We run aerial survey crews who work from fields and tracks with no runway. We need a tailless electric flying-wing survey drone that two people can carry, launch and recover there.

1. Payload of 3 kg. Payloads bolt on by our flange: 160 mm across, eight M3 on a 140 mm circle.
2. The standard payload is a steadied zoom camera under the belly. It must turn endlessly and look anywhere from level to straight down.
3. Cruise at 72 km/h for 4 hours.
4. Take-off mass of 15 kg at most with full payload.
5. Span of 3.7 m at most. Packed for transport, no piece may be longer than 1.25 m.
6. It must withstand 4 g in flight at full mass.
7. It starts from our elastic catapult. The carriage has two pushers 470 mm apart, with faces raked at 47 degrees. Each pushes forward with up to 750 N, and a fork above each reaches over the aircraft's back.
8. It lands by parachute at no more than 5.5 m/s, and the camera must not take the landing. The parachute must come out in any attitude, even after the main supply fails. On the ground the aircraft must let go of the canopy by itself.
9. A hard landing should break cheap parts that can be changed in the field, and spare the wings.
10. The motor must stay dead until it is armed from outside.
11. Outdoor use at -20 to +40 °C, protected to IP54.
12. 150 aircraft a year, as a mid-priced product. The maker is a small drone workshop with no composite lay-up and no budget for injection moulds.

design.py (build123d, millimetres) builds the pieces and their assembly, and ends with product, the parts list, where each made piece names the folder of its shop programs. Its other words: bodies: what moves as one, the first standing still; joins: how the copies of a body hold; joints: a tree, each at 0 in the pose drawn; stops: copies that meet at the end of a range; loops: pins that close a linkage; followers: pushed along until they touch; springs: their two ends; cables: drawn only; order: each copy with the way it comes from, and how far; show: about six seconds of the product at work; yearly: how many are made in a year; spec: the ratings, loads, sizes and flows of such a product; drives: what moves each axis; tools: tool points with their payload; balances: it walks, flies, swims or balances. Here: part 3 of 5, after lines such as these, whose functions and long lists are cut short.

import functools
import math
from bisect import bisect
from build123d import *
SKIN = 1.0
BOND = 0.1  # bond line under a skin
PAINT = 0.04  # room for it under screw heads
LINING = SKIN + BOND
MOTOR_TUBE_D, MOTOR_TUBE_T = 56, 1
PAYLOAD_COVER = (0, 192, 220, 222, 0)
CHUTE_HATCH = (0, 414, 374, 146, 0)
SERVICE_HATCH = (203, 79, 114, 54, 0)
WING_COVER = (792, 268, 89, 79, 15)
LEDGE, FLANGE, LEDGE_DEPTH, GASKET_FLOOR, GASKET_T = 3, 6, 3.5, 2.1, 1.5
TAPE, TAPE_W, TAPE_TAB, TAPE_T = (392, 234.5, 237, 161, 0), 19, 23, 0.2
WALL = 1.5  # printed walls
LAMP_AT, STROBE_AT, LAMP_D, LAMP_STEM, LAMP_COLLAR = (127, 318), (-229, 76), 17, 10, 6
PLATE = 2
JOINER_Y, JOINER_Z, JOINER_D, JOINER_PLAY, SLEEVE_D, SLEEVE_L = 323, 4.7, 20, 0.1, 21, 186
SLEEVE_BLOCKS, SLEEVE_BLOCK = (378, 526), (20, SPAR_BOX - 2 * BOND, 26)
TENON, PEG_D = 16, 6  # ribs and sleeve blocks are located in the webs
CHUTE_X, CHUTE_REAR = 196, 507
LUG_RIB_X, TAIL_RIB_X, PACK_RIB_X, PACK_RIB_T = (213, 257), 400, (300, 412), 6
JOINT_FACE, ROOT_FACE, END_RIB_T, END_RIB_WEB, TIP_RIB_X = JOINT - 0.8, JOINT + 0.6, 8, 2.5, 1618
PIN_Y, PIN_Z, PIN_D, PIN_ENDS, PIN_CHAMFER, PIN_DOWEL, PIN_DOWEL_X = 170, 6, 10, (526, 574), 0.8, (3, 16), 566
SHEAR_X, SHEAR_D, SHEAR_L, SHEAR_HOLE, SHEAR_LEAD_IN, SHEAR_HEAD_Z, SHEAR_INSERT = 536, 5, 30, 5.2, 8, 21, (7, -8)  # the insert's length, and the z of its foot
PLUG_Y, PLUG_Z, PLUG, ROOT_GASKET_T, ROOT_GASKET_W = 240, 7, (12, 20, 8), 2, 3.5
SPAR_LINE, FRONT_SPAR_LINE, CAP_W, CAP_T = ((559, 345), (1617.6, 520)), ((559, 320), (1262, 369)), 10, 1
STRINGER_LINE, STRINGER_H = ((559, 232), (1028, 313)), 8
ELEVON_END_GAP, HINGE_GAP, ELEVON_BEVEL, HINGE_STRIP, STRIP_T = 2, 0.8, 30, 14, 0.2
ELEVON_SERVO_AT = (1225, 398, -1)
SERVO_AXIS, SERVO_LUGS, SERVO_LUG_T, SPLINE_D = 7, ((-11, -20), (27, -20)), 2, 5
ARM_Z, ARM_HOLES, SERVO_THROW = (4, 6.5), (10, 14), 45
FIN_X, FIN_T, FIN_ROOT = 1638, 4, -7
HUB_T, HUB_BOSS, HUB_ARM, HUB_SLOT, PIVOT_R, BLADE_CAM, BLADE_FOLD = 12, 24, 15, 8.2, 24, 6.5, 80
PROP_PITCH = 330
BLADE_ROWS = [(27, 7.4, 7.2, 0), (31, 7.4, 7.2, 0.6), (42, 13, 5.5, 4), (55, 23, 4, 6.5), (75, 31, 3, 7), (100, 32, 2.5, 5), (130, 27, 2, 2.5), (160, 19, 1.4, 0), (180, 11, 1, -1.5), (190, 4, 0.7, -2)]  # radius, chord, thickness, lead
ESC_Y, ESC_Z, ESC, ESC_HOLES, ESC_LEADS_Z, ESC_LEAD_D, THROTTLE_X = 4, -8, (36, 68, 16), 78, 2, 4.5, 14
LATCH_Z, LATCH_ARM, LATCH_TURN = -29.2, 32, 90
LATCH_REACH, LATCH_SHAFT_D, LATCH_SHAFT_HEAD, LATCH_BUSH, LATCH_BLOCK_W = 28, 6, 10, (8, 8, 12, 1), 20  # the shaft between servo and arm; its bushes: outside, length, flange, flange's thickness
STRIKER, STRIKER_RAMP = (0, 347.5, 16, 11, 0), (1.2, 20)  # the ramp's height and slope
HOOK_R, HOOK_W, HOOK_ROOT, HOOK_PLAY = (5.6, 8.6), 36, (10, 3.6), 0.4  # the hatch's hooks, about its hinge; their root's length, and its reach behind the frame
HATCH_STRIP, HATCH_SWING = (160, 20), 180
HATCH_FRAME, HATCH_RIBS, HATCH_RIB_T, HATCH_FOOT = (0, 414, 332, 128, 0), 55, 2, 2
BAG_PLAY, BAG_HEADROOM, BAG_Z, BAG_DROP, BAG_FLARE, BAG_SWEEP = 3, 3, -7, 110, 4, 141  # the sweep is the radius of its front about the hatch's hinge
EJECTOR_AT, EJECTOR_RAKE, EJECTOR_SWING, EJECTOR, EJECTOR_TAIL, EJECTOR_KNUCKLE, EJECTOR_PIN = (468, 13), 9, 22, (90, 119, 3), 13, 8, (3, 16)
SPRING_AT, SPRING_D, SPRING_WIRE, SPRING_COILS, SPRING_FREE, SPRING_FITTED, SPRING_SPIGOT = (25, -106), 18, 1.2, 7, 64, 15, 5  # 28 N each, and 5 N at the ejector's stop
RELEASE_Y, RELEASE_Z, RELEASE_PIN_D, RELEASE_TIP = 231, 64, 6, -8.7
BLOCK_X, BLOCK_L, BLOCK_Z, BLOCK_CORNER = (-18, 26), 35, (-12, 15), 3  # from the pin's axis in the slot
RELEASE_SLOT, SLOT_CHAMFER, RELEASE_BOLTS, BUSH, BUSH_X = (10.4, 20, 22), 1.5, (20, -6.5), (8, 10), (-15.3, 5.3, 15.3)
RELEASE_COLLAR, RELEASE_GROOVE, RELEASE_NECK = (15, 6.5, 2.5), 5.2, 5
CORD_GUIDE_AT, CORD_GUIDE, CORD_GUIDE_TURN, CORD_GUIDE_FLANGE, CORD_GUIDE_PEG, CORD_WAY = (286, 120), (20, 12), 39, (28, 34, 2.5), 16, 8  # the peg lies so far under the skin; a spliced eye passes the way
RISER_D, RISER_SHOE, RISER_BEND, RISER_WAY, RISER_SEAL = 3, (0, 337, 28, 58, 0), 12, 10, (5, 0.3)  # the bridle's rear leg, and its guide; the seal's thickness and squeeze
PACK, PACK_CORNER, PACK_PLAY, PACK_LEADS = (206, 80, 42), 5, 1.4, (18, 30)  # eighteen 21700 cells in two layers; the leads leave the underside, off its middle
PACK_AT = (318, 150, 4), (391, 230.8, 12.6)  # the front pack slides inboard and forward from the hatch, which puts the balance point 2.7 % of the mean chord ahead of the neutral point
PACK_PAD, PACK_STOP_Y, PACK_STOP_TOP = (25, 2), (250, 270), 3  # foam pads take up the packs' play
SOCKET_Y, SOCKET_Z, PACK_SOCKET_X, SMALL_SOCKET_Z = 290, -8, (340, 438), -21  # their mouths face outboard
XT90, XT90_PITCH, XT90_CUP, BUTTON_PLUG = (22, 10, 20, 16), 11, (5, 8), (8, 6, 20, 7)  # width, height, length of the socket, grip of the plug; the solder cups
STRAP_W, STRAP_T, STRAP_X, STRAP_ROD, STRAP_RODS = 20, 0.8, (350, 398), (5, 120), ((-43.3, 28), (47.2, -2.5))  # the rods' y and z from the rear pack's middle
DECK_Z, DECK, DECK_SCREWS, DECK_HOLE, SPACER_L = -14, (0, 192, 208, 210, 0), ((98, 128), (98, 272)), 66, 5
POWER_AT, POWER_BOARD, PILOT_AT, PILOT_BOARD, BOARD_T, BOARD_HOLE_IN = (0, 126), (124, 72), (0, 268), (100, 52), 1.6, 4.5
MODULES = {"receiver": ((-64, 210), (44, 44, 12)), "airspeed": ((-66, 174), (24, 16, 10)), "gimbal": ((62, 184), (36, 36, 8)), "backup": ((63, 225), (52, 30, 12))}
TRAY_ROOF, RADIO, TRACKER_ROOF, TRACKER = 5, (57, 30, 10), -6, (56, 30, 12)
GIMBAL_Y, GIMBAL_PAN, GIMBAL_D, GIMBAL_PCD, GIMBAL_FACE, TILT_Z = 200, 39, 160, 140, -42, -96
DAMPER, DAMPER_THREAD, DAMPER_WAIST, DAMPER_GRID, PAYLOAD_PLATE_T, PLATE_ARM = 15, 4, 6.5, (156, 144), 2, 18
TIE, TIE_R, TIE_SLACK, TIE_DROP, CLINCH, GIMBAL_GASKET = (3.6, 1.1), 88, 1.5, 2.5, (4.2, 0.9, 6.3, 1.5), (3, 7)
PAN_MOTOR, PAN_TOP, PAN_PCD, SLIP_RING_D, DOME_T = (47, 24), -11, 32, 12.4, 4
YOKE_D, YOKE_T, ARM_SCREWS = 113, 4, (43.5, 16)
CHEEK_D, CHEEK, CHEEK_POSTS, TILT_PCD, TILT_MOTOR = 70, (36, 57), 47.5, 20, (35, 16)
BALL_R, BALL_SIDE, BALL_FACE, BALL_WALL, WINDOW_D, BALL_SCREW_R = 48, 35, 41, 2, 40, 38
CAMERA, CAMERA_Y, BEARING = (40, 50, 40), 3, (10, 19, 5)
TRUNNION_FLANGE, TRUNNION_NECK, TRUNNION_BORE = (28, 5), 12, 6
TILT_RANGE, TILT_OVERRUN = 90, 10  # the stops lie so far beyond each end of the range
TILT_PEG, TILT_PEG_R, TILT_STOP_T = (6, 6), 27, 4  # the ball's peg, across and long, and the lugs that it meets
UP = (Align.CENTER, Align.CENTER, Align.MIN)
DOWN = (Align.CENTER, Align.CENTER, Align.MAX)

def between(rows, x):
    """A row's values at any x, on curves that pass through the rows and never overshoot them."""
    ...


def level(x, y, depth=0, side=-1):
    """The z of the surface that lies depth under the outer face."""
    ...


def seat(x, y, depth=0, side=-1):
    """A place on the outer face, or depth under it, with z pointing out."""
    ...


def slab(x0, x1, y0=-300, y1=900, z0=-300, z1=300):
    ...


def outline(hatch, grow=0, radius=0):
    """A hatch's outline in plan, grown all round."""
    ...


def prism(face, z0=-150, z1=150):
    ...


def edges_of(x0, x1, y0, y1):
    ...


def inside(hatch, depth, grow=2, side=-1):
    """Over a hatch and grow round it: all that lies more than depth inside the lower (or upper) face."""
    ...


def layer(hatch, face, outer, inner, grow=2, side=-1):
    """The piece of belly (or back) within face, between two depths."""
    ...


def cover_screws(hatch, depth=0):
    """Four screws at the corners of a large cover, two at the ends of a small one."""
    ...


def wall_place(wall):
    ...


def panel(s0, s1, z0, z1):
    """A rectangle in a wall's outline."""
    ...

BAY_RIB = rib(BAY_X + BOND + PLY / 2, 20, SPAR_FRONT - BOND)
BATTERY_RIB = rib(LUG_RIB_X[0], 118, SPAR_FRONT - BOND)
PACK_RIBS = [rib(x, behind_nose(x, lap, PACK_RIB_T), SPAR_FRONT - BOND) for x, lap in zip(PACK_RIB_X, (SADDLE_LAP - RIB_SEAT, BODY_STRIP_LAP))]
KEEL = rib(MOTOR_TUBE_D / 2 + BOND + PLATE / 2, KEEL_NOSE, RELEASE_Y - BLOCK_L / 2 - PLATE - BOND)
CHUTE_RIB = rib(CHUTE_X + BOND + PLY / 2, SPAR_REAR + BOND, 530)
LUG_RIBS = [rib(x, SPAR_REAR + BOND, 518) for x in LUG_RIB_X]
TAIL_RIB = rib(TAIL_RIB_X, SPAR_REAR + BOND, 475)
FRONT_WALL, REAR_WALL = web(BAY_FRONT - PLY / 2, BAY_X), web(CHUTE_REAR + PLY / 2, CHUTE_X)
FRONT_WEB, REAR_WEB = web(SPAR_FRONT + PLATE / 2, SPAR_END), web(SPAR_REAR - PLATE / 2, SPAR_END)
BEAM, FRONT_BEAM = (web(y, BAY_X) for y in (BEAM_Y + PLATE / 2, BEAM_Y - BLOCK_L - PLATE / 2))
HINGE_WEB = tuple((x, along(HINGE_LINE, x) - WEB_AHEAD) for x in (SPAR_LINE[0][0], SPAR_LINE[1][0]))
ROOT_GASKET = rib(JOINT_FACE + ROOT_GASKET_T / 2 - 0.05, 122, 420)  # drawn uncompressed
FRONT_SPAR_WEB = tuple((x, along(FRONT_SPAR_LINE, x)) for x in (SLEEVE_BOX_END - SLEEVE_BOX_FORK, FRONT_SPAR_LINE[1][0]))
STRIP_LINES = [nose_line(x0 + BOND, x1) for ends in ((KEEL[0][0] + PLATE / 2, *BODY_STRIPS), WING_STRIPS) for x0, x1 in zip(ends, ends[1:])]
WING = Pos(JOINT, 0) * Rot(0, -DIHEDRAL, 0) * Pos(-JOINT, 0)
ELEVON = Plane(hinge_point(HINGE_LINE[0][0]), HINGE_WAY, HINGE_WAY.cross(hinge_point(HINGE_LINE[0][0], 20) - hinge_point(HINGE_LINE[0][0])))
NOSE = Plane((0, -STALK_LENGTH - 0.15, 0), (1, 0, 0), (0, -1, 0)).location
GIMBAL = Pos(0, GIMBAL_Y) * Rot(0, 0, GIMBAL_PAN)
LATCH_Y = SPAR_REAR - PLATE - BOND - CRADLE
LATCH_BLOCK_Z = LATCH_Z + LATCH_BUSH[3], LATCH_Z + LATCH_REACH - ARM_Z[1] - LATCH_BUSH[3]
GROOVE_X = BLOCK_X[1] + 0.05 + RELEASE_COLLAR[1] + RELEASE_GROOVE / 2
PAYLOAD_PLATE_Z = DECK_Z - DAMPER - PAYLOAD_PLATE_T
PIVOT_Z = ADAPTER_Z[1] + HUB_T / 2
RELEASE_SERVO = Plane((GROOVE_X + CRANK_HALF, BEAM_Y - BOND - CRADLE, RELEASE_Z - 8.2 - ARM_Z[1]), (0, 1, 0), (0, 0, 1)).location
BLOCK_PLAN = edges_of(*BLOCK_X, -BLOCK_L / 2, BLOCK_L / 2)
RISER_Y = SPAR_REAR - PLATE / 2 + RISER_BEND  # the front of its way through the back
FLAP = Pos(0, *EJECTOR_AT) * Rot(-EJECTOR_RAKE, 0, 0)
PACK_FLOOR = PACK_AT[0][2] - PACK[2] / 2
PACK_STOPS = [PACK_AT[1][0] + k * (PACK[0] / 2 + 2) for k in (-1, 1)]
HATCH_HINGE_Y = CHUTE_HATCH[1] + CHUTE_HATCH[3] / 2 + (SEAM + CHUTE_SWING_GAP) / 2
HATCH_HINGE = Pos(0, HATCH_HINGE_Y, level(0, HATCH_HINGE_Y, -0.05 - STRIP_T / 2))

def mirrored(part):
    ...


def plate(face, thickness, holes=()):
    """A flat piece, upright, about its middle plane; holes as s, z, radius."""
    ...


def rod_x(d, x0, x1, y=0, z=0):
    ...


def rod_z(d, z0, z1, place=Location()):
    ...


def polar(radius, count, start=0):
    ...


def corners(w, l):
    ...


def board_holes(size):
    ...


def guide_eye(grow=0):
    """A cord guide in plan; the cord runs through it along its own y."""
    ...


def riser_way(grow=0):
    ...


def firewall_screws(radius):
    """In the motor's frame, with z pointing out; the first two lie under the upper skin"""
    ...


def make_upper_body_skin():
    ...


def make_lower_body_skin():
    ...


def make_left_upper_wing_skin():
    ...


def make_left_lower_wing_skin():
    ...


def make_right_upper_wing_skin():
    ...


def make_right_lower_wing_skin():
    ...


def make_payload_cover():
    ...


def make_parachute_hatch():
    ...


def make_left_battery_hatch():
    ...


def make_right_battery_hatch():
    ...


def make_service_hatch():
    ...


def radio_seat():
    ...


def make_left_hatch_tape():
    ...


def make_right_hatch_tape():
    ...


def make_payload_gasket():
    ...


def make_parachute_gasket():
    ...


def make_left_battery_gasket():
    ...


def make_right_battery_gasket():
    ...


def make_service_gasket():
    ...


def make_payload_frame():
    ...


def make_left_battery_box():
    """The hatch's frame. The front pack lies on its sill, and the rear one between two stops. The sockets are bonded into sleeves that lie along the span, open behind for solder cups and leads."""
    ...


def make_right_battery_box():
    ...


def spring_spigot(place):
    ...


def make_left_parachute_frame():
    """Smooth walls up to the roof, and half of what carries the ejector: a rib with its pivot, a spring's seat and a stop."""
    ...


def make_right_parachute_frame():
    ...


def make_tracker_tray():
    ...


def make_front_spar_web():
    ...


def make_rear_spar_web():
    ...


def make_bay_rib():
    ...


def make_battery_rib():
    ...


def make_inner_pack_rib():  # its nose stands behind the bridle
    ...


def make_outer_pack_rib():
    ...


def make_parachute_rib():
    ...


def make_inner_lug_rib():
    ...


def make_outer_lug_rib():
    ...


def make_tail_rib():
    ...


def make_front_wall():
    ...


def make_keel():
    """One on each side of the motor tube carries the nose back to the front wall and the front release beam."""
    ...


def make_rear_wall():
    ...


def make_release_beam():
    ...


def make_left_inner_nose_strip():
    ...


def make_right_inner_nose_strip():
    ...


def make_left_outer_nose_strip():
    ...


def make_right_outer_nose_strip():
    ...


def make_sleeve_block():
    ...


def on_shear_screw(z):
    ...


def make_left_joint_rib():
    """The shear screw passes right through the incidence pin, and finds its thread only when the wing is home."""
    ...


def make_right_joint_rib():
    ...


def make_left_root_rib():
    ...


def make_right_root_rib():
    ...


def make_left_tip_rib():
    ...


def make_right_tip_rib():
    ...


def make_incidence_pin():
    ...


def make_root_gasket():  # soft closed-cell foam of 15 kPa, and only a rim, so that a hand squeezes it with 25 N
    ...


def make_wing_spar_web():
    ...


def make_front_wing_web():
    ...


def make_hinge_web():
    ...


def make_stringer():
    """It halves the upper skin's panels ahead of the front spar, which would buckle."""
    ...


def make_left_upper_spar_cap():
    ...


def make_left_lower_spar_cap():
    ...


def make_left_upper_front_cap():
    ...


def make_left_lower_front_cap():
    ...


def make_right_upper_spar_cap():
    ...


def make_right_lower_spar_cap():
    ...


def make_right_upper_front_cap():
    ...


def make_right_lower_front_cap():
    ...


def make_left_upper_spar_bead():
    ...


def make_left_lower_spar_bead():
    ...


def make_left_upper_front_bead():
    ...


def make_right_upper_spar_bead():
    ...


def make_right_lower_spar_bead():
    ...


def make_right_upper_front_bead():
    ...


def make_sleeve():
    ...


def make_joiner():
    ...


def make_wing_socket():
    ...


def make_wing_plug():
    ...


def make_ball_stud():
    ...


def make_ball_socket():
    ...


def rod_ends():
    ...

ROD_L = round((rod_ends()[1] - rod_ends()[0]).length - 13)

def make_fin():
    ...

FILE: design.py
def make_blade():
    """About its pivot: x outward, y the way it runs, z forward."""
    cam, fold = BLADE_CAM - 0.02, math.radians(BLADE_FOLD)
    touch = Vector(-cam * math.cos(fold), -cam * math.sin(fold))

    def blade_section(r):
        chord, thickness, lead = between(BLADE_ROWS, r)
        place = Pos(r - PIVOT_R, 0, lead) * Rot(math.degrees(math.atan2(PROP_PITCH, 2 * math.pi * r)), 0, 0)
        points = [(place * Pos(0, -chord / 2 * math.cos(k * math.pi / 8), thickness / 2 * math.sin(k * math.pi / 8))).position for k in range(16)]
        return Wire([Edge.make_spline(points, periodic=True, parameters=list(range(17)))])

    root, tip = BLADE_ROWS[0][0], BLADE_ROWS[-1][0]
    with BuildPart() as blade:
        add(Solid.make_loft([blade_section(root + (tip - root) * k / 32) for k in range(33)]))
        with BuildSketch(Plane.XZ):
            Circle(4.4)
        extrude(amount=HUB_SLOT / 2 - 0.1, both=True)
        with BuildSketch(Plane.XZ):  # the cam's flats stop the blade, open and folded
            with BuildLine():
                RadiusArc((-cam, 0), touch, -cam)
                Polyline(touch, touch + Vector(math.sin(fold), -math.cos(fold)) * 3.5, (6, -2), (5, 2.5), (0, 4.2), (-cam, 4.2), (-cam, 0))
            make_face()
        extrude(amount=1.9, both=True)
        add(rod_z(4.1, -5, 5, Rot(90, 0, 0)), mode=Mode.SUBTRACT)
    return blade.part


def make_speed_controller():
    w, l, h = ESC
    with BuildPart() as esc:
        Box(w, l, h, align=UP)
        with Locations((0, 0, h)):
            with GridLocations(4, 0, 8, 1):
                Box(2, l, 4, align=DOWN, mode=Mode.SUBTRACT)
        with BuildSketch():
            SlotCenterToCenter(ESC_HOLES, 10, rotation=90)
            with GridLocations(0, ESC_HOLES, 1, 2):
                Circle(1.7, mode=Mode.SUBTRACT)
        extrude(amount=2)
    return esc.part


# ---------------------------------------------------------------- parachute, its hatch and the line release

def make_hatch_hinge_strip():
    area = (0, HATCH_HINGE_Y, *HATCH_STRIP, 0)
    with BuildPart() as strip:
        add(layer(area, outline(area), -0.05 - STRIP_T, -0.05))
    return strip.part


def hook_ring(play=0):
    """What the hatch's left hook sweeps about the hinge."""
    x0, x1, z = HATCH_RIBS - HOOK_W / 2 - play, HATCH_RIBS + HOOK_W / 2 + play, HATCH_HINGE.position.Z
    return rod_x(2 * (HOOK_R[1] + play), x0, x1, HATCH_HINGE_Y, z) - rod_x(2 * (HOOK_R[0] - play), x0, x1, HATCH_HINGE_Y, z)


def make_hatch_frame():
    """It stiffens the hatch and carries the parachute. Its two hooks reach over the ledge behind the hatch and bear the push of gasket and springs,
    so that the hinge strip, stuck on last, only guides; they lift off as the hatch opens"""
    x, y, w, l, _ = HATCH_FRAME
    edges = (-w / 2, -HATCH_RIBS, HATCH_RIBS, w / 2)

    def grid(width):
        with BuildSketch() as plan:
            add(outline(HATCH_FRAME, width / 2, 2 + width / 2))
            for x0, x1 in zip(edges, edges[1:]):
                add(outline(edges_of(x0, x1, y - l / 2, y + l / 2), -width / 2, 2), mode=Mode.SUBTRACT)
            with Locations(*[(k * HATCH_RIBS, y + l / 2 + HOOK_ROOT[1]) for k in (-1, 1)]):
                Rectangle(HOOK_W + width, HOOK_ROOT[0] + width, align=(Align.CENTER, Align.MAX))
        return plan.face()

    with BuildPart() as hook:
        add(hook_ring() & inside((HATCH_RIBS, HATCH_HINGE_Y, HOOK_W, 2 * HOOK_R[1], 0), LEDGE_DEPTH + 0.02, 6))
    with BuildPart() as frame:
        add(prism(grid(HATCH_RIB_T), z1=BAG_Z) & inside(HATCH_FRAME, LINING + 0.6, 5))
        add(layer(HATCH_FRAME, grid(HATCH_RIB_T + 2 * HATCH_FOOT), LINING, LINING + 1.2, 6))
        add([hook.part, hook.part.mirror(Plane.YZ)])
    return frame.part


def striker_ramp(drop=0):
    """The striker's foot, up which the arm rides."""
    foot = LATCH_Z - ARM_Z[0] + STRIKER_RAMP[0] + TAPE_T - drop
    return Solid.extrude_taper(Pos(0, 0, foot) * outline(STRIKER, radius=4), (0, 0, -STRIKER_RAMP[0]), 90 - STRIKER_RAMP[1])


def make_striker():
    with BuildPart() as striker:
        add([striker_ramp(), prism(outline(STRIKER, radius=4), striker_ramp().bounding_box().max.Z, 0)])
        add(inside(STRIKER, -BOND), mode=Mode.SUBTRACT)
    return striker.part


def make_striker_facing():
    with BuildPart() as facing:
        add(striker_ramp(TAPE_T))
        add(striker_ramp(), mode=Mode.SUBTRACT)
    return facing.part


def make_latch_block():
    """Pegged between the spar's webs, it takes the hatch's 75 N and their moment from the latch shaft, so that the servo only turns it, with 0.3 N m"""
    (z0, z1), l = LATCH_BLOCK_Z, SLEEVE_BLOCK[1]
    with BuildPart() as block:
        Box(LATCH_BLOCK_W, l, z1 - z0)
        add(rod_z(PEG_D, -l / 2 - PLATE, l / 2 + PLATE, Rot(90, 0, 0)))
        with Locations((0, LATCH_Y - JOINER_Y)):
            Hole(LATCH_BUSH[0] / 2)
        chamfer([e for e in block.edges().filter_by(GeomType.CIRCLE) if abs(e.arc_center.Y) > l / 2 + 1], 0.4)
    return block.part


def make_latch_bush():
    d, length, flange, t = LATCH_BUSH
    with BuildPart() as bush:
        add([rod_z(d, t - length, 0), rod_z(flange, 0, t)])
        chamfer(bush.edges().group_by(Axis.Z)[0], 0.3)
        Hole(LATCH_SHAFT_D / 2)
    return bush.part


def make_latch_shaft():  # a 25-tooth socket for the servo's spline at one end, and the same spline at the other
    end = LATCH_REACH + ARM_Z[0]
    with BuildPart() as shaft:
        add([rod_z(LATCH_SHAFT_HEAD, 0.5, ARM_Z[1]), rod_z(LATCH_SHAFT_D - 0.05, ARM_Z[1], LATCH_REACH + 0.5), rod_z(SPLINE_D, LATCH_REACH, end)])
        add([rod_z(SPLINE_D, 0, ARM_Z[0] + 0.5), rod_z(2.5, end - 5, end)], mode=Mode.SUBTRACT)
    return shaft.part


def make_parachute():  # packed in its bag, as the ejector presses it
    (w, l, t), side = EJECTOR, EJECTOR_PIN[1] / 2 + BAG_PLAY
    with BuildPart() as pack:
        extrude(Pos(0, 0, BAG_Z) * outline(CHUTE_HATCH, -LEDGE - BAG_PLAY, 14), 80, (0, 0, 1), taper=BAG_FLARE)
        add(inside(CHUTE_HATCH, SKIN + BAG_HEADROOM, 3, 1), mode=Mode.INTERSECT)
        add(rod_x(2 * BAG_SWEEP, -CHUTE_X, CHUTE_X, HATCH_HINGE_Y, level(0, HATCH_HINGE_Y)) & slab(-CHUTE_X, CHUTE_X, y1=HATCH_HINGE_Y - HOOK_R[1] - 2 * HOOK_PLAY), mode=Mode.INTERSECT)
        add([FLAP * slab(-w / 2 - side, w / 2 + side, -l - 20, 30, -t / 2, 60), FLAP * slab(-w / 2 - side, w / 2 + side, -EJECTOR_KNUCKLE, 30, -EJECTOR_KNUCKLE / 2 - 2, 60)], mode=Mode.SUBTRACT)
    return pack.part


def spring_seats():
    return [Pos(k * SPRING_AT[0], SPRING_AT[1], EJECTOR[2] / 2) for k in (1, -1)]


def make_ejector():  # a flap on the parachute's bag, which throws it and the hatch out in any attitude
    (w, l, t), (pin, pin_l) = EJECTOR, EJECTOR_PIN
    with BuildPart() as flap:
        with BuildSketch():
            add(outline(edges_of(-w / 2, w / 2, -l, EJECTOR_TAIL), radius=4))
            with Locations((0, -l)):  # for the bridle's rear leg
                SlotCenterToCenter(2 * CORD_WAY, CORD_WAY + 4, rotation=90, mode=Mode.SUBTRACT)
        extrude(amount=t / 2, both=True)
        add([rod_x(EJECTOR_KNUCKLE, -w / 2, w / 2), *map(spring_spigot, spring_seats())])
        add([rod_x(pin + 0.3, *sorted((k * w / 2, k * (w - pin_l - 2) / 2))) for k in (-1, 1)], mode=Mode.SUBTRACT)
    return flap.part


def make_ejector_spring():
    return tube(SPRING_D - 2 * SPRING_WIRE, SPRING_D, SPRING_FITTED)


def release_bolts():
    """On the block's two seating faces, with z pointing out."""
    return [Pos(k * RELEASE_BOLTS[0] / 2, end * BLOCK_L / 2, RELEASE_BOLTS[1]) * Rot(-90 * end, 0, 0) for end in (1, -1) for k in (-1, 1)]


def make_release_block():
    """Its top stands out of the upper skin, so that the bridle's three eyes bear on it alone."""
    (z0, z1), (wide, long, deep) = BLOCK_Z, RELEASE_SLOT
    with BuildPart() as block:
        add(prism(outline(BLOCK_PLAN, radius=BLOCK_CORNER), z0, z1))
        with BuildSketch(Plane.XY.offset(z1)):  # their slot is blind, and keeps rain out of the bay
            SlotOverall(long, wide, rotation=90)
        extrude(amount=-deep, mode=Mode.SUBTRACT)
        chamfer(block.faces().sort_by(Axis.Z)[-1].inner_wires()[0].edges(), SLOT_CHAMFER)
        add(rod_x(BUSH[0], *BLOCK_X), mode=Mode.SUBTRACT)
        add([hole for place in release_bolts() for hole in (rod_z(4, -7.5, 0, place), rod_z(3.3, -9.8, 0, place))], mode=Mode.SUBTRACT)
    return block.part


def make_release_bush():
    with BuildPart() as bush:
        Cylinder(BUSH[0] / 2, BUSH[1], align=UP)
        Hole(RELEASE_PIN_D / 2)
        chamfer(bush.edges().filter_by(GeomType.CIRCLE), 0.2)
    return bush.part

def make_release_pin():
    (d, inner, outer), z0, z1 = RELEASE_COLLAR, GROOVE_X - RELEASE_GROOVE / 2, GROOVE_X + RELEASE_GROOVE / 2
    with BuildPart() as pin:
        add(rod_z(RELEASE_PIN_D - 0.05, RELEASE_TIP, z0))
        chamfer(pin.edges().group_by(Axis.Z)[0], PIN_CHAMFER)
        add([rod_z(d, z0 - inner, z0), rod_z(RELEASE_NECK, z0, z1), rod_z(d, z1, z1 + outer)])
    return pin.part


def guide_bore():
    """The middle of a cord guide's bore, with z along it."""
    return seat(*CORD_GUIDE_AT, -CORD_WAY / 2 - 0.5, 1) * Rot(0, 0, CORD_GUIDE_TURN) * Rot(-90, 0, 0)


def guide_peg():
    return CORD_GUIDE_AT[1], round(level(*CORD_GUIDE_AT, CORD_GUIDE_PEG, 1))


def make_left_cord_guide():
    """An eye on the back that keeps a cord on its saddle; under the skin it is pegged and bonded to the inner pack rib"""
    (_, y), (w, l, t), face = CORD_GUIDE_AT, CORD_GUIDE_FLANGE, PACK_RIB_X[0] - PACK_RIB_T / 2 - BOND
    area, bore, half_l = edges_of(face - w, face, y - l / 2, y + l / 2), guide_bore(), CORD_GUIDE[1] / 2
    with BuildPart() as guide:
        add(prism(guide_eye()) & (rod_z(CORD_GUIDE[0] + 1, -2 * half_l, 2 * half_l, bore) + bore * slab(-w, w, 0, w, -w, w)))
        add(inside(area, LINING + 1, 6, 1), mode=Mode.SUBTRACT)
        with BuildSketch(Plane(bore * Rot(90, 0, 0))):  # the bore flares to both ends, so that the cord bends over no edge
            with BuildLine():
                mouth = CORD_WAY / 2 + 2
                ThreePointArc((mouth, -half_l - 1), (CORD_WAY / 2, 0), (mouth, half_l + 1))
                Polyline((mouth, half_l + 1), (mouth, w), (0, w), (0, -w), (mouth, -w), (mouth, -half_l - 1))
            make_face()
        revolve(axis=Axis(bore.position, Plane(bore).z_dir), mode=Mode.SUBTRACT)
        add(layer(area, outline(area), LINING, LINING + t, side=1))
        add(slab(face - t, face, y - l / 2, y + l / 2, guide_peg()[1] - PEG_D) & inside(area, LINING + 1, 4, 1))
        add(rod_x(PEG_D, face, face + PACK_RIB_T, *guide_peg()))
    return guide.part


def make_right_cord_guide():
    return mirrored(make_left_cord_guide())


def riser_centre():
    """The bridle's rear leg bends about the top of the rear spar web, which so takes its 620 N without a moment."""
    return Vector(0, RISER_Y - RISER_BEND, level(0, RISER_Y - RISER_BEND, 0, 1))


def make_riser_guide():
    """A grooved shoe on the back, over the centre spar; its collar stands in the skin"""
    (_, y, z), (_, middle, _, l, _), cheek = riser_centre(), RISER_SHOE, CORD_WAY / 2 + 3

    def hump(radius, rear, width):
        with BuildPart() as solid:
            with BuildSketch(Plane.YZ):
                with Locations((y, z)):
                    Circle(radius)
                Polygon((middle - l / 2, z - radius), (rear, z - radius), (rear, z), (y, z + radius), (middle - l / 2, level(0, middle - l / 2, 0, 1)), align=None)
            extrude(amount=width / 2, both=True)
        return solid.part

    with BuildPart() as guide:
        add(hump(RISER_BEND + RISER_D, RISER_Y + RISER_WAY + WALL, 2 * cheek))
        add(slab(-CORD_WAY / 2, CORD_WAY / 2, y1=RISER_Y + 1, z0=z) - hump(RISER_BEND, RISER_Y, CORD_WAY), mode=Mode.SUBTRACT)
        add(inside(RISER_SHOE, -1, 4, 1), mode=Mode.SUBTRACT)
        add([layer(RISER_SHOE, outline(RISER_SHOE, radius=6), -BOND - 2, -BOND, side=1), layer(RISER_SHOE, riser_way(WALL), -1.5, SKIN, side=1)])
        add(prism(riser_way()), mode=Mode.SUBTRACT)
    return guide.part


def make_riser_seal():  # it keeps rain out of the parachute's bay, and leaves with the cord
    with BuildPart() as seal:
        with BuildSketch():
            add(riser_way(RISER_SEAL[1]))
            with Locations((0, RISER_Y)):
                SlotCenterToCenter(RISER_D, RISER_D, rotation=90, mode=Mode.SUBTRACT)
        extrude(amount=RISER_SEAL[0])
    return seal.part


# ---------------------------------------------------------------- batteries and avionics

def make_battery_pack():
    with BuildPart() as pack:
        Box(*PACK)
        fillet(pack.edges().filter_by(Axis.X), PACK_CORNER)
    return pack.part


def cable_socket(size):
    """Its mouth is at the origin, and faces forward."""
    w, h, l, _ = size
    with BuildPart() as socket:
        add(slab(-w / 2, w / 2, 0, l, -h / 2, h / 2))
        add(slab(1 - w / 2, w / 2 - 1, 0, l / 2 - 1, 1 - h / 2, h / 2 - 1), mode=Mode.SUBTRACT)
    return socket.part


def cable_plug(size):
    w, h, l, grip = size
    with BuildPart() as plug:
        add(slab(-w / 2, w / 2, -grip, 0, -h / 2, h / 2))
        fillet(plug.edges().group_by(Axis.Y)[0], 1)
        add(slab(0.98 - w / 2, w / 2 - 0.98, 0, l / 2 - 1.5, 0.98 - h / 2, h / 2 - 0.98))  # its sprung contacts grip
    return plug.part


def make_battery_socket():
    with BuildPart() as socket:
        add(cable_socket(XT90))
        add([rod_z(XT90_CUP[0], 0, XT90_CUP[1], Pos(k * XT90_PITCH / 2, XT90[2]) * Rot(-90, 0, 0)) for k in (-1, 1)])
    return socket.part


def make_battery_plug():
    return cable_plug(XT90)


def make_button_socket():
    return cable_socket(BUTTON_PLUG)


def make_button_plug():
    return cable_plug(BUTTON_PLUG)


def make_battery_strap():
    """A sling the short way round the rear pack: two tails, each with an eye on a rod, lap under it. At the parachute's 8 g a tail pulls 46 N."""
    (_, l, h), t, rod, (front, rear) = PACK, STRAP_T, STRAP_ROD[0] / 2, STRAP_RODS
    corner = Vector(l / 2 - PACK_CORNER, PACK_CORNER - h / 2)
    span = Vector(*rear) - corner
    lean = math.degrees(math.atan2(span.Y, span.X) + math.asin((PACK_CORNER + rod + t) / span.length))
    with BuildSketch() as side:
        RectangleRounded(l + 2 * t, h + 2 * t, PACK_CORNER + t)
        add(panel(-l, l, corner.Y - 1, h), mode=Mode.SUBTRACT)
        add([panel(-l / 2 - t, -l / 2, corner.Y - 1, front[1]), Pos(corner) * Rot(0, 0, lean) * panel(0, math.sqrt(span.length**2 - (PACK_CORNER + rod + t) ** 2), -PACK_CORNER - t, -PACK_CORNER)])
        with Locations(*STRAP_RODS):
            Circle(rod + t)
        with Locations(*STRAP_RODS):
            Circle(rod + 0.02, mode=Mode.SUBTRACT)
        RectangleRounded(l, h, PACK_CORNER, mode=Mode.SUBTRACT)
    return plate(side.face(), STRAP_W)


def make_strap_rod():
    return dowel(*STRAP_ROD)


def make_pack_pad():  # drawn uncompressed
    with BuildPart() as pad:
        Box(PACK_RIB_T, *PACK_PAD, align=UP)
    return pad.part


def damper_places():
    return [Pos(0, GIMBAL_Y) * p for p in corners(*DAMPER_GRID)]


def tie_places():
    """On the payload plate's arms, with x along each."""
    return [Pos(0, GIMBAL_Y) * Rot(0, 0, math.degrees(math.atan2(p.position.Y, p.position.X))) * Pos(TIE_R, 0) for p in corners(*DAMPER_GRID)]


def board_places():
    return [Pos(*at) * p for at, size in ((POWER_AT, POWER_BOARD), (PILOT_AT, PILOT_BOARD)) for p in board_holes(size)]


def make_deck():
    with BuildPart() as deck:
        with BuildSketch() as plan:
            add(outline(DECK))
            chamfer(plan.vertices(), 18)
            with Locations((0, GIMBAL_Y)):
                Circle(DECK_HOLE / 2, mode=Mode.SUBTRACT)
            with Locations(*damper_places()):
                Circle(2.25, mode=Mode.SUBTRACT)
            with Locations(*[p * Pos(0, k * (PLATE_ARM / 2 + TIE_SLACK + TIE[1] / 2)) for p in tie_places() for k in (-1, 1)]):
                Rectangle(TIE[0] + 0.6, TIE[1] + 0.6, mode=Mode.SUBTRACT)
            with Locations(*board_places(), *[Pos(k * x, y) for x, y in DECK_SCREWS for k in (-1, 1)]):
                Circle(1.7, mode=Mode.SUBTRACT)
            for at, (w, l) in ((POWER_AT, POWER_BOARD), (PILOT_AT, PILOT_BOARD)):
                with Locations(at):
                    RectangleRounded(w - 24, l - 24, 8, mode=Mode.SUBTRACT)
        extrude(amount=PLATE)
    return deck.part


def board(size):
    with BuildPart() as pcb:
        with BuildSketch():
            RectangleRounded(*size, 3)
            with Locations(*board_holes(size)):
                Circle(1.6, mode=Mode.SUBTRACT)
        extrude(amount=BOARD_T)
    return pcb.part


def make_power_board():
    return board(POWER_BOARD)


def make_autopilot_board():
    return board(PILOT_BOARD)


def module(size):
    with BuildPart() as case:
        Box(*size, align=UP)
        fillet(case.edges().filter_by(Axis.Z), 3)
        chamfer(case.faces().sort_by(Axis.Z)[-1].edges(), 1)
    return case.part


def make_satellite_receiver():
    return module(MODULES["receiver"][1])


def make_airspeed_sensor():
    return module(MODULES["airspeed"][1])


def make_gimbal_controller():
    return module(MODULES["gimbal"][1])


def make_backup_battery():
    return module(MODULES["backup"][1])


def make_radio():
    return module(RADIO)


def make_tracker():
    return module(TRACKER)


# ---------------------------------------------------------------- gimbal

def make_payload_plate():
    with BuildPart() as part:
        with BuildSketch() as plan:
            Circle(GIMBAL_PCD / 2 + 8)
            for k in (-1, 1):
                SlotCenterToCenter(math.hypot(*DAMPER_GRID), PLATE_ARM, rotation=k * math.degrees(math.atan2(DAMPER_GRID[1], DAMPER_GRID[0])))
            fillet([v for v in plan.vertices() if math.hypot(v.X, v.Y) < GIMBAL_PCD / 2 + 9], 8)
            Circle(GIMBAL_PCD / 2 - 8, mode=Mode.SUBTRACT)
            with Locations(*corners(*DAMPER_GRID)):
                Circle(2.25, mode=Mode.SUBTRACT)
            with Locations(*polar(GIMBAL_PCD / 2, 8, 22.5)):
                Circle(CLINCH[0] / 2, mode=Mode.SUBTRACT)
        extrude(amount=PAYLOAD_PLATE_T)
    return part.part


def make_damper():  # four of 4 N/mm put the gimbal at 24 Hz, a third of the propeller's speed in cruise
    r, end = DAMPER / 2, DAMPER_THREAD - 1
    with BuildPart() as damper:
        with BuildSketch(Plane.XZ):
            with BuildLine():
                Polyline((r, end), (r, 0), (0, 0), (0, DAMPER), (r, DAMPER), (r, DAMPER - end))
                ThreePointArc((r, DAMPER - end), (DAMPER_WAIST / 2, DAMPER / 2), (r, end))
            make_face()
        revolve(axis=Axis.Z)
        add([rod_z(4, 0, DAMPER_THREAD), rod_z(4, DAMPER - DAMPER_THREAD, DAMPER)], mode=Mode.SUBTRACT)
    return damper.part


def make_safety_tie():  # it catches the payload if a damper tears
    (w, t), across, down = TIE, PLATE_ARM + 2 * TIE_SLACK, DECK_Z + PLATE - PAYLOAD_PLATE_Z + TIE_DROP
    with BuildSketch() as side:
        with Locations((0, -down / 2)):
            RectangleRounded(across + 2 * t, down + 2 * t, t)
            Rectangle(across, down, mode=Mode.SUBTRACT)
    return plate(side.face(), w)


def make_gimbal_gasket():  # drawn uncompressed
    return tube(GIMBAL_D, GIMBAL_D + 2 * GIMBAL_GASKET[0], GIMBAL_GASKET[1])


def make_gimbal_base():
    r, well, dome, z, top = GIMBAL_D / 2, YOKE_D / 2 + 1, PAN_MOTOR[0] / 2 + 2, GIMBAL_FACE, PAN_TOP + DOME_T
    with BuildPart() as base:
        with BuildSketch(Plane.XZ):
            Polygon((well, z), (r - 1.5, z), (r, z + 1.5), (r, z + 9), (r - 2, z + 9), (r - 2, z + 2), (well + 2, z + 2), (well + 2, z + 9.5), (dome + 2, z + 14), (dome + 2, top),
                    (SLIP_RING_D / 2 + 0.2, top), (SLIP_RING_D / 2 + 0.2, PAN_TOP), (dome, PAN_TOP), (dome, z + 12), (well, z + 7.5), align=None)
        revolve(axis=Axis.Z)
        spots = polar(GIMBAL_PCD / 2, 8, 22.5)
        add([rod_z(10, z + 1, PAYLOAD_PLATE_Z, p) for p in spots])
        add([*(rod_z(6.5, z, PAYLOAD_PLATE_Z - 7, p) for p in spots), *(rod_z(3.4, z, 0, p) for p in spots + polar(PAN_PCD / 2, 4, 45))], mode=Mode.SUBTRACT)
        add(rod_z(6, PAN_TOP, top, Pos(PAN_PCD / 2 + 3, 0)), mode=Mode.SUBTRACT)  # for the pan motor's lead
    return base.part


def gimbal_motor(size, pcd, bore, fixed):
    """Half of a hollow-shaft motor with its own bearings and encoder: the stator on z = 0, the rotor at its far end."""
    d, h = size
    with BuildPart() as part:
        if fixed:
            add([rod_z(d, 0, 5), rod_z(d - 8, 0, h - 5.05)])
        else:
            add(rod_z(d, 5.5, h))
            add(rod_z(d - 7.9, 0, h - 5), mode=Mode.SUBTRACT)
        add([rod_z(bore, 0, h), *(rod_z(3, *((0, 4.6) if fixed else (h - 4.6, h)), p) for p in polar(pcd / 2, 4, 45))], mode=Mode.SUBTRACT)
    return part.part


def make_pan_stator():
    return gimbal_motor(PAN_MOTOR, PAN_PCD, SLIP_RING_D + 0.4, True)


def make_pan_rotor():
    return gimbal_motor(PAN_MOTOR, PAN_PCD, SLIP_RING_D + 0.4, False)


def make_tilt_stator():
    return gimbal_motor(TILT_MOTOR, TILT_PCD, 7, True)


def make_tilt_rotor():
    return gimbal_motor(TILT_MOTOR, TILT_PCD, 7, False)


def make_slip_ring_case():
    with BuildPart() as case:
        add([rod_z(22, 0, 2), rod_z(SLIP_RING_D, -18, 0)])
        add(rod_z(5.6, -18, -6), mode=Mode.SUBTRACT)
    return case.part


def make_slip_ring_rotor():
    with BuildPart() as rotor:
        add(rod_z(5.5, -DOME_T - PAN_MOTOR[1] - 3, -6))
    return rotor.part


def make_gimbal_yoke():
    z, top = GIMBAL_FACE, PAN_TOP - PAN_MOTOR[1]
    with BuildPart() as yoke:
        add([rod_z(YOKE_D, z, z + YOKE_T), rod_z(PAN_MOTOR[0] - 3, z, top)])
        add([rod_z(5.7, z, top), Solid.make_cone(9, 2.85, 3.5, Plane.XY.offset(z))], mode=Mode.SUBTRACT)
        for p in polar(PAN_PCD / 2, 4, 45):
            add([rod_z(3.4, z, top, p), rod_z(6.5, z, top - 4, p)], mode=Mode.SUBTRACT)
        add([rod_z(3.2, z, top, p) for p in corners(2 * ARM_SCREWS[0], 2 * ARM_SCREWS[1])], mode=Mode.SUBTRACT)
    return yoke.part


def tilt_screws(x):
    return [Plane((x, 0, 0), (0, 1, 0), (1, 0, 0)).location * p for p in polar(TILT_PCD / 2, 4, 45)]


def make_gimbal_arm():
    (x0, x1), top = CHEEK, GIMBAL_FACE - TILT_Z
    with BuildPart() as arm:
        add(rod_x(CHEEK_D, x0, x1))
        fillet(arm.edges().group_by(Axis.X)[-1], 5)
        with BuildSketch(Plane.YZ.offset(x0)):
            Polygon((-33, 8), (33, 8), (23, top), (-23, top), align=None)
        extrude(amount=15)
        add([rod_x(CHEEK_D - 7, x0, x1 - 2), slab(x0 + 2, x0 + 13, -10, 10, 0, top), slab(x0, x0 + 3, -4, 4, top - 14, top)], mode=Mode.SUBTRACT)  # the cup, and the cable's way down the neck
        add([rod_z(9, 0, x1 - CHEEK_POSTS - 1, p) for p in tilt_screws(CHEEK_POSTS)])
        add([hole for p in tilt_screws(CHEEK_POSTS) for hole in (rod_z(3.4, 0, 20, p), rod_z(6.2, 6, 20, p))], mode=Mode.SUBTRACT)
        add([rod_z(2.3, top - 10, top, Pos(ARM_SCREWS[0], k * ARM_SCREWS[1])) for k in (-1, 1)], mode=Mode.SUBTRACT)
        for k in (-1, 1):  # two lugs in the cup stop the ball's peg, so that the camera's lead cannot be wound up
            add(Rot(k * (TILT_RANGE / 2 + TILT_OVERRUN), 0, 0) * Pos(0, k * (TILT_PEG[0] + TILT_STOP_T) / 2)
                * slab(x0, x0 + TILT_PEG[1], -TILT_STOP_T / 2, TILT_STOP_T / 2, 2 - CHEEK_D / 2, TILT_PEG[0] / 2 - TILT_PEG_R))
    return arm.part


def ball_screws():
    return [(BALL_SCREW_R * math.cos(math.radians(a)), BALL_SCREW_R * math.sin(math.radians(a))) for a in (0, 105, -105)]


def ball_half(seat_for):
    """The half of the camera ball at +x, with a seat for the tilt "motor" or the "bearing"."""
    w, l, h = CAMERA
    skin = lambda t: Solid.make_sphere(BALL_R - t, Plane.YZ) & slab(-t, BALL_SIDE - t, t - BALL_FACE)
    front = Plane((0, -BALL_FACE, 0), z_dir=(0, 1, 0)).location
    face = CHEEK_POSTS - TILT_MOTOR[1]
    with BuildPart() as ball:
        add(skin(0))
        ribs = [slab(w / 2 - 3, BALL_R, CAMERA_Y - l / 2 - 2, CAMERA_Y + l / 2 + 2, -h / 2 - 2, h / 2 + 2), rod_z(WINDOW_D + 4, 0, 4.5, front), *(rod_x(9, -3, BALL_R, *at) for at in ball_screws())]
        add(skin(BALL_WALL).cut(*ribs), mode=Mode.SUBTRACT)
        add([slab(0, w / 2, CAMERA_Y - l / 2 - BOND, CAMERA_Y + l / 2 + BOND, -h / 2 - BOND, h / 2 + BOND), slab(0, face - 4, CAMERA_Y - l / 2 + 2, CAMERA_Y + l / 2 - 2, 2 - h / 2, h / 2 - 2),
             rod_z(WINDOW_D - 4, -1, 6, front), rod_z(WINDOW_D + 0.2, 1.2, 3.3, front)], mode=Mode.SUBTRACT)
        if seat_for == "motor":
            add(Rot(-TILT_RANGE / 2, 0, 0) * rod_x(TILT_PEG[0], BALL_SIDE - BALL_WALL, BALL_SIDE + TILT_PEG[1], 0, -TILT_PEG_R))  # the stop peg
            add([rod_x(TILT_MOTOR[0] + 2, face, BALL_R), *(rod_z(3.4, -10, 1, p) for p in tilt_screws(face)), *(rod_x(2.3, 0, 8, *at) for at in ball_screws())], mode=Mode.SUBTRACT)
        else:
            add([rod_x(BEARING[1] + 0.05, BALL_SIDE - BEARING[2], BALL_R), rod_x(BEARING[1] - 2.5, 0, BALL_R)], mode=Mode.SUBTRACT)
            add([hole for at in ball_screws() for hole in (rod_x(3.2, 0, 4, *at), rod_x(6.2, 3, BALL_R, *at))], mode=Mode.SUBTRACT)
    return ball.part


def make_ball_motor_half():
    return ball_half("motor")


def make_ball_bearing_half():
    return mirrored(ball_half("bearing"))


def make_trunnion():
    reach = CHEEK_POSTS - BALL_SIDE
    with BuildPart() as pin:
        add([rod_z(TRUNNION_FLANGE[0], 0, TRUNNION_FLANGE[1]), rod_z(TRUNNION_NECK, 0, reach), rod_z(BEARING[0] - 0.01, 0, reach + BEARING[2])])
        chamfer(pin.edges().group_by(Axis.Z)[-1], 0.5)
        add([rod_z(TRUNNION_BORE, 0, 30), *(rod_z(3, 0, TRUNNION_FLANGE[1], p) for p in polar(TILT_PCD / 2, 4, 45))], mode=Mode.SUBTRACT)
    return pin.part


def make_bearing_inner():
    return tube(BEARING[0], 12.9, BEARING[2])


def make_bearing_outer():
    return tube(13, BEARING[1], BEARING[2])


def make_camera():
    with BuildPart() as camera:
        with Locations((0, CAMERA_Y, 0)):
            Box(*CAMERA)
        add(rod_z(31, 0, BALL_FACE - 6, Rot(90, 0, 0)))
        add(rod_z(25, BALL_FACE - 8, BALL_FACE, Rot(90, 0, 0)), mode=Mode.SUBTRACT)
    return camera.part


def make_window():
    with BuildPart() as glass:
        Cylinder(WINDOW_D / 2, 2, align=UP)
    return glass.part


# ---------------------------------------------------------------- standard parts

def tube(bore, d, length):
    with BuildPart() as part:
        Cylinder(d / 2, length, align=UP)
        Hole(bore / 2)
    return part.part


def screw(d, length, head, height, edge, key):
    """A screw with a socket; edge: the radius round its head."""
    with BuildPart() as part:
        Cylinder(head / 2, height, align=UP)
        fillet(part.edges().group_by(Axis.Z)[-1], edge)
        Cylinder(d / 2, length, align=DOWN)
        with BuildSketch(Plane.XY.offset(height)):
            RegularPolygon(key / 2, 6, major_radius=False)
        extrude(amount=-0.6 * height, mode=Mode.SUBTRACT)
    return part.part


def cap_screw(d, length):
    return screw(d, length, {2.5: 4.5, 3: 5.5, 4: 7}[d], d, d / 10, {2.5: 2, 3: 2.5, 4: 3}[d])


def button_screw(d, length):
    return screw(d, length, {2.5: 4.7, 3: 5.7, 4: 7.6}[d], 0.55 * d, 0.45 * d, {2.5: 1.5, 3: 2, 4: 2.5}[d])


def pan_screw(d, length):
    return screw(d, length, {2.2: 4.2, 2.9: 5.5, 3: 5.6, 5: 9.5}[d], 0.8 * d, 0.4 * d, 0.6 * d)


def countersunk_screw(d, length):
    with BuildPart() as part:
        Cone(d / 2, 1.12 * d, 0.62 * d, align=DOWN)
        Cylinder(d / 2, length, align=DOWN)
        with BuildSketch():
            RegularPolygon(0.31 * d, 6, major_radius=False)
        extrude(amount=-0.45 * d, mode=Mode.SUBTRACT)
    return part.part


def set_screw(d, length):
    with BuildPart() as part:
        Cylinder(d / 2, length, align=DOWN)
        with BuildSketch():
            RegularPolygon(d / 4, 6, major_radius=False)
        extrude(amount=-0.6 * d, mode=Mode.SUBTRACT)
    return part.part


def nut(d, flats, height, collar=0):
    with BuildPart() as part:
        with BuildSketch():
            RegularPolygon(flats / 2, 6, major_radius=False)
        extrude(amount=height)
        if collar:
            Cylinder(0.47 * flats, height + collar, align=UP)
            fillet(part.edges().group_by(Axis.Z)[-1], 0.07 * flats)
        Hole(d / 2)
    return part.part


def insert(d, length):
    with BuildPart() as part:
        Cylinder(d / 2 + 0.5, length, align=DOWN)
        Hole(d / 2)
    return part.part


def clinch_nut(d):
    shank, depth, body, height = CLINCH
    with BuildPart() as part:
        Cylinder(body / 2, height, align=UP)
        Cylinder(shank / 2, depth, align=DOWN)
        Hole(d / 2)
    return part.part


def dowel(d, length):
    with BuildPart() as part:
        Cylinder(d / 2, length, align=UP)
        chamfer(part.edges().filter_by(GeomType.CIRCLE), d / 10)
    return part.part


# ---------------------------------------------------------------- where things stand

FLIP = Rot(180, 0, 0)
ALONG_X, AGAINST_X = Rot(0, 90, 0), Rot(0, -90, 0)
AIR = Pos(0, 0, -(WING * make_fin().moved(Pos(FIN_X, 0))).bounding_box().min.Z)  # the fins' lowest points are on the floor
SIDES = ("Left", "Right")


def twin(place):
    """The place on the right side that answers to one on the left."""
    p = Plane(place)
    return Plane((-p.origin.X, p.origin.Y, p.origin.Z), (p.x_dir.X, -p.x_dir.Y, -p.x_dir.Z), (-p.z_dir.X, p.z_dir.Y, p.z_dir.Z)).location


def both(*places):
    return [*places, *map(twin, places)]


def winged(*places):
    return both(*(WING * place for place in places))


def copies(part, places):
    return [AIR * place * part for place in places]


LEFT_WING, RIGHT_WING = winged(Location())
ELEVONS = winged(ELEVON.location)
WING_SERVO = Plane(ELEVON_SERVO_AT, (0, 0, -1), (1, 0, 0)).location
LATCH_SERVO = Plane((0, LATCH_Y, LATCH_Z + LATCH_REACH), (0, 1, 0), (0, 0, -1)).location
LATCH_BUSHES = [Pos(0, LATCH_Y, LATCH_BLOCK_Z[1]), Pos(0, LATCH_Y, LATCH_BLOCK_Z[0]) * FLIP]
SERVOS = [*winged(WING_SERVO), LATCH_SERVO, RELEASE_SERVO]
OUTPUTS = [*winged(WING_SERVO * Rot(0, 0, -90)), LATCH_SERVO * Rot(0, 0, -90), RELEASE_SERVO * Rot(0, 0, SERVO_THROW)]
ARMS = [*OUTPUTS[:2], OUTPUTS[2] * Pos(0, 0, LATCH_REACH), OUTPUTS[3]]
SERVO_SCREWS = [*winged(*(WING_SERVO * Pos(SERVO_LUG_T / 2, *at) * ALONG_X for at in SERVO_LUGS)), *(servo * Pos(-SERVO_LUG_T / 2, *at) * AGAINST_X for servo in SERVOS[2:] for at in SERVO_LUGS)]
CRANK = ARMS[3] * Pos(0, ARM_HOLES[0], ARM_Z[1])
ROD_WAY = (rod_ends()[1] - rod_ends()[0]).normalized()
LINKS = [Plane(end, (ROD_WAY * k).cross(Vector(1, 0, 0)), (1, 0, 0)).location for end, k in zip(rod_ends(), (1, -1))]
PUSHROD = Plane((rod_ends()[0] + rod_ends()[1] - ROD_WAY * ROD_L) / 2, (1, 0, 0), -ROD_WAY).location
PIVOTS = [NOSE * Rot(0, 0, 90) * p * Pos(0, 0, PIVOT_Z) for p in polar(PIVOT_R, 3)]
ROTOR = NOSE * Rot(0, 0, 90)
COVER_SEATS = [*cover_screws(PAYLOAD_COVER), *cover_screws(SERVICE_HATCH), *winged(*cover_screws(WING_COVER))]
DECK_SEATS = [Pos(k * x, y, DECK_Z) * FLIP for x, y in DECK_SCREWS for k in (-1, 1)]
ESC_SEATS = [Pos(0, ESC_Y + k * ESC_HOLES / 2, ESC_Z) for k in (-1, 1)]
FIREWALL_SEATS = [NOSE * p for p in firewall_screws(MOTOR_TUBE_D / 2)]
DAMPER_SEATS = [p * end for end in (Pos(0, 0, DECK_Z + PLATE), Pos(0, 0, PAYLOAD_PLATE_Z) * FLIP) for p in damper_places()]
BOARD_Z = DECK_Z + PLATE + SPACER_L
PACK_SOCKETS = both(*(Pos(x, SOCKET_Y, SOCKET_Z) * Rot(0, 0, 90) for x in PACK_SOCKET_X))
SMALL_SOCKETS = both(Pos(PACK_STOPS[0], sum(PACK_STOP_Y) / 2, SMALL_SOCKET_Z) * Rot(0, 0, 90))
PAD_SEATS = [place for x in PACK_RIB_X for place in (
    Pos(x, PACK_AT[0][1] - PACK[1] / 2 - PACK_PLAY, PACK_AT[0][2]) * Rot(-90, 0, 0), Pos(x, PACK_AT[0][1] - PACK[1] / 4, PACK_FLOOR + PACK[2] + PACK_PLAY) * FLIP,
    Pos(x, PACK_AT[1][1] + PACK[1] / 2 + PACK_PLAY, PACK_AT[1][2] + 2) * Rot(90, 0, 0))]
STRIP_PLACES = [*(both(wall_place(line)) for line in STRIP_LINES[:2]), *(winged(wall_place(line)) for line in STRIP_LINES[2:])]
SPRINGS = [FLAP * p for p in spring_seats()]
LAMP_SEATS = both(seat(*LAMP_AT, -0.05))
RADIO_PLACE = radio_seat() * Pos(0, 0, BOND)
MOUNT = Pos(0, GIMBAL_Y)
TILT = GIMBAL * Pos(0, 0, TILT_Z)
GIMBAL_ARMS = [TILT, TILT * Rot(0, 0, 180)]
TILT_MOTOR_PLACE = TILT * Plane((CHEEK_POSTS, 0, 0), (0, 1, 0), (-1, 0, 0)).location
TRUNNION = TILT * Plane((-CHEEK_POSTS, 0, 0), (0, 1, 0), (1, 0, 0)).location

if __name__ == "__main__":
    m3x8, tapping = cap_screw(3, 8), pan_screw(2.9, 9.5)
    socket, stud, radio, small_socket = make_ball_socket(), make_ball_stud(), make_radio(), make_button_socket()
    assembly = Compound(children=[
        AIR * make_lower_body_skin(),  # Lower body skin-1
        AIR * make_upper_body_skin(),  # Upper body skin-1
        AIR * make_payload_cover(),  # Payload cover-1
        AIR * make_parachute_hatch(),  # Parachute hatch-1
        AIR * make_left_battery_hatch(),  # Left battery hatch-1
        AIR * make_right_battery_hatch(),  # Right battery hatch-1
        AIR * make_service_hatch(),  # Service hatch-1
        AIR * make_left_hatch_tape(),  # Left hatch tape-1
        AIR * make_right_hatch_tape(),  # Right hatch tape-1
        AIR * make_payload_gasket(),  # Payload gasket-1
        AIR * make_parachute_gasket(),  # Parachute gasket-1
        AIR * make_left_battery_gasket(),  # Left battery gasket-1
        AIR * make_right_battery_gasket(),  # Right battery gasket-1
        AIR * make_service_gasket(),  # Service gasket-1
        AIR * make_payload_frame(),  # Payload frame-1
        AIR * make_left_battery_box(),  # Left battery box-1
        AIR * make_right_battery_box(),  # Right battery box-1
        AIR * make_left_parachute_frame(),  # Left parachute frame-1
        AIR * make_right_parachute_frame(),  # Right parachute frame-1
        AIR * make_tracker_tray(),  # Tracker tray-1
        *copies(button_screw(2.5, 6), [p * Pos(0, 0, 2 * PAINT) for p in COVER_SEATS]),  # Cover screw
        *copies(insert(2.5, 4), [p * Pos(0, 0, -SKIN) for p in COVER_SEATS]),  # Cover insert
        AIR * wall_place(FRONT_WEB) * make_front_spar_web(),  # Front spar web-1
        AIR * wall_place(REAR_WEB) * make_rear_spar_web(),  # Rear spar web-1
        AIR * wall_place(FRONT_WALL) * make_front_wall(),  # Front wall-1
        AIR * wall_place(REAR_WALL) * make_rear_wall(),  # Rear wall-1
        *copies(make_release_beam(), [wall_place(BEAM), wall_place(FRONT_BEAM)]),  # Release beam
        *copies(make_bay_rib(), both(wall_place(BAY_RIB))),  # Bay rib
        *copies(make_battery_rib(), both(wall_place(BATTERY_RIB))),  # Battery rib
        *copies(make_inner_pack_rib(), both(wall_place(PACK_RIBS[0]))),  # Inner pack rib
        *copies(make_outer_pack_rib(), both(wall_place(PACK_RIBS[1]))),  # Outer pack rib
        *copies(make_keel(), both(wall_place(KEEL))),  # Keel
        AIR * STRIP_PLACES[0][0] * make_left_inner_nose_strip(),  # Left inner nose strip-1
        AIR * STRIP_PLACES[0][1] * make_right_inner_nose_strip(),  # Right inner nose strip-1
        AIR * STRIP_PLACES[1][0] * make_left_outer_nose_strip(),  # Left outer nose strip-1
        AIR * STRIP_PLACES[1][1] * make_right_outer_nose_strip(),  # Right outer nose strip-1
        *copies(make_parachute_rib(), both(wall_place(CHUTE_RIB))),  # Parachute rib
        *copies(make_inner_lug_rib(), both(wall_place(LUG_RIBS[0]))),  # Inner lug rib
        *copies(make_outer_lug_rib(), both(wall_place(LUG_RIBS[1]))),  # Outer lug rib
        *copies(make_tail_rib(), both(wall_place(TAIL_RIB))),  # Tail rib
        AIR * make_left_joint_rib(),  # Left joint rib-1
        AIR * make_right_joint_rib(),  # Right joint rib-1
        *copies(make_sleeve_block(), winged(*(Pos(x, JOINER_Y, JOINER_Z) for x in SLEEVE_BLOCKS))),  # Sleeve block
        *copies(make_sleeve(), winged(Pos(JOINT_FACE, JOINER_Y, JOINER_Z) * AGAINST_X, Pos(ROOT_FACE, JOINER_Y, JOINER_Z) * ALONG_X)),  # Sleeve
        *copies(make_joiner(), winged(Pos((JOINT_FACE + ROOT_FACE) / 2, JOINER_Y, JOINER_Z) * ALONG_X)),  # Joiner
        *copies(make_incidence_pin(), winged(Pos(SHEAR_X, PIN_Y, PIN_Z) * ALONG_X)),  # Incidence pin
        *copies(dowel(*PIN_DOWEL), winged(Pos(PIN_DOWEL_X, PIN_Y, PIN_Z - PIN_DOWEL[1] / 2))),  # Incidence dowel
        *copies(pan_screw(SHEAR_D, SHEAR_L), winged(on_shear_screw(SHEAR_HEAD_Z))),  # Shear screw
        *copies(insert(SHEAR_D, SHEAR_INSERT[0]), winged(on_shear_screw(SHEAR_INSERT[1]) * FLIP)),  # Shear insert

        *copies(make_root_gasket(), winged(wall_place(ROOT_GASKET))),  # Root gasket
        *copies(make_wing_socket(), [w * Pos(k * JOINT_FACE, PLUG_Y, PLUG_Z) * Rot(0, 0, 90 - 90 * k) for w, k in ((LEFT_WING, 1), (RIGHT_WING, -1))]),  # Wing socket
        *copies(make_wing_plug(), [w * Pos(k * ROOT_FACE, PLUG_Y, PLUG_Z) * Rot(0, 0, 90 - 90 * k) for w, k in ((LEFT_WING, 1), (RIGHT_WING, -1))]),  # Wing plug
        AIR * LEFT_WING * make_left_lower_wing_skin(),  # Left lower wing skin-1
        AIR * RIGHT_WING * make_right_lower_wing_skin(),  # Right lower wing skin-1
        AIR * LEFT_WING * make_left_upper_wing_skin(),  # Left upper wing skin-1
        AIR * RIGHT_WING * make_right_upper_wing_skin(),  # Right upper wing skin-1
        AIR * LEFT_WING * make_left_root_rib(),  # Left root rib-1
        AIR * RIGHT_WING * make_right_root_rib(),  # Right root rib-1
        AIR * LEFT_WING * make_left_tip_rib(),  # Left tip rib-1
        AIR * RIGHT_WING * make_right_tip_rib(),  # Right tip rib-1
        AIR * LEFT_WING * make_left_lower_spar_cap(),  # Left lower spar cap-1
        AIR * RIGHT_WING * make_right_lower_spar_cap(),  # Right lower spar cap-1
        AIR * LEFT_WING * make_left_upper_spar_cap(),  # Left upper spar cap-1
        AIR * RIGHT_WING * make_right_upper_spar_cap(),  # Right upper spar cap-1
        AIR * LEFT_WING * make_left_lower_front_cap(),  # Left lower front cap-1
        AIR * RIGHT_WING * make_right_lower_front_cap(),  # Right lower front cap-1
        AIR * LEFT_WING * make_left_upper_front_cap(),  # Left upper front cap-1
        AIR * RIGHT_WING * make_right_upper_front_cap(),  # Right upper front cap-1
        *copies(make_wing_spar_web(), winged(wall_place(SPAR_LINE))),  # Wing spar web
        *copies(make_front_wing_web(), winged(wall_place(FRONT_SPAR_WEB))),  # Front wing web
        *copies(make_stringer(), winged(wall_place(STRINGER_LINE))),  # Stringer
        *copies(make_hinge_web(), winged(wall_place(HINGE_WEB))),  # Hinge web
        AIR * LEFT_WING * make_left_upper_spar_bead(),  # Left upper spar bead-1
        AIR * RIGHT_WING * make_right_upper_spar_bead(),  # Right upper spar bead-1
        AIR * LEFT_WING * make_left_lower_spar_bead(),  # Left lower spar bead-1
        AIR * RIGHT_WING * make_right_lower_spar_bead(),  # Right lower spar bead-1
        AIR * LEFT_WING * make_left_upper_front_bead(),  # Left upper front bead-1
        AIR * RIGHT_WING * make_right_upper_front_bead(),  # Right upper front bead-1
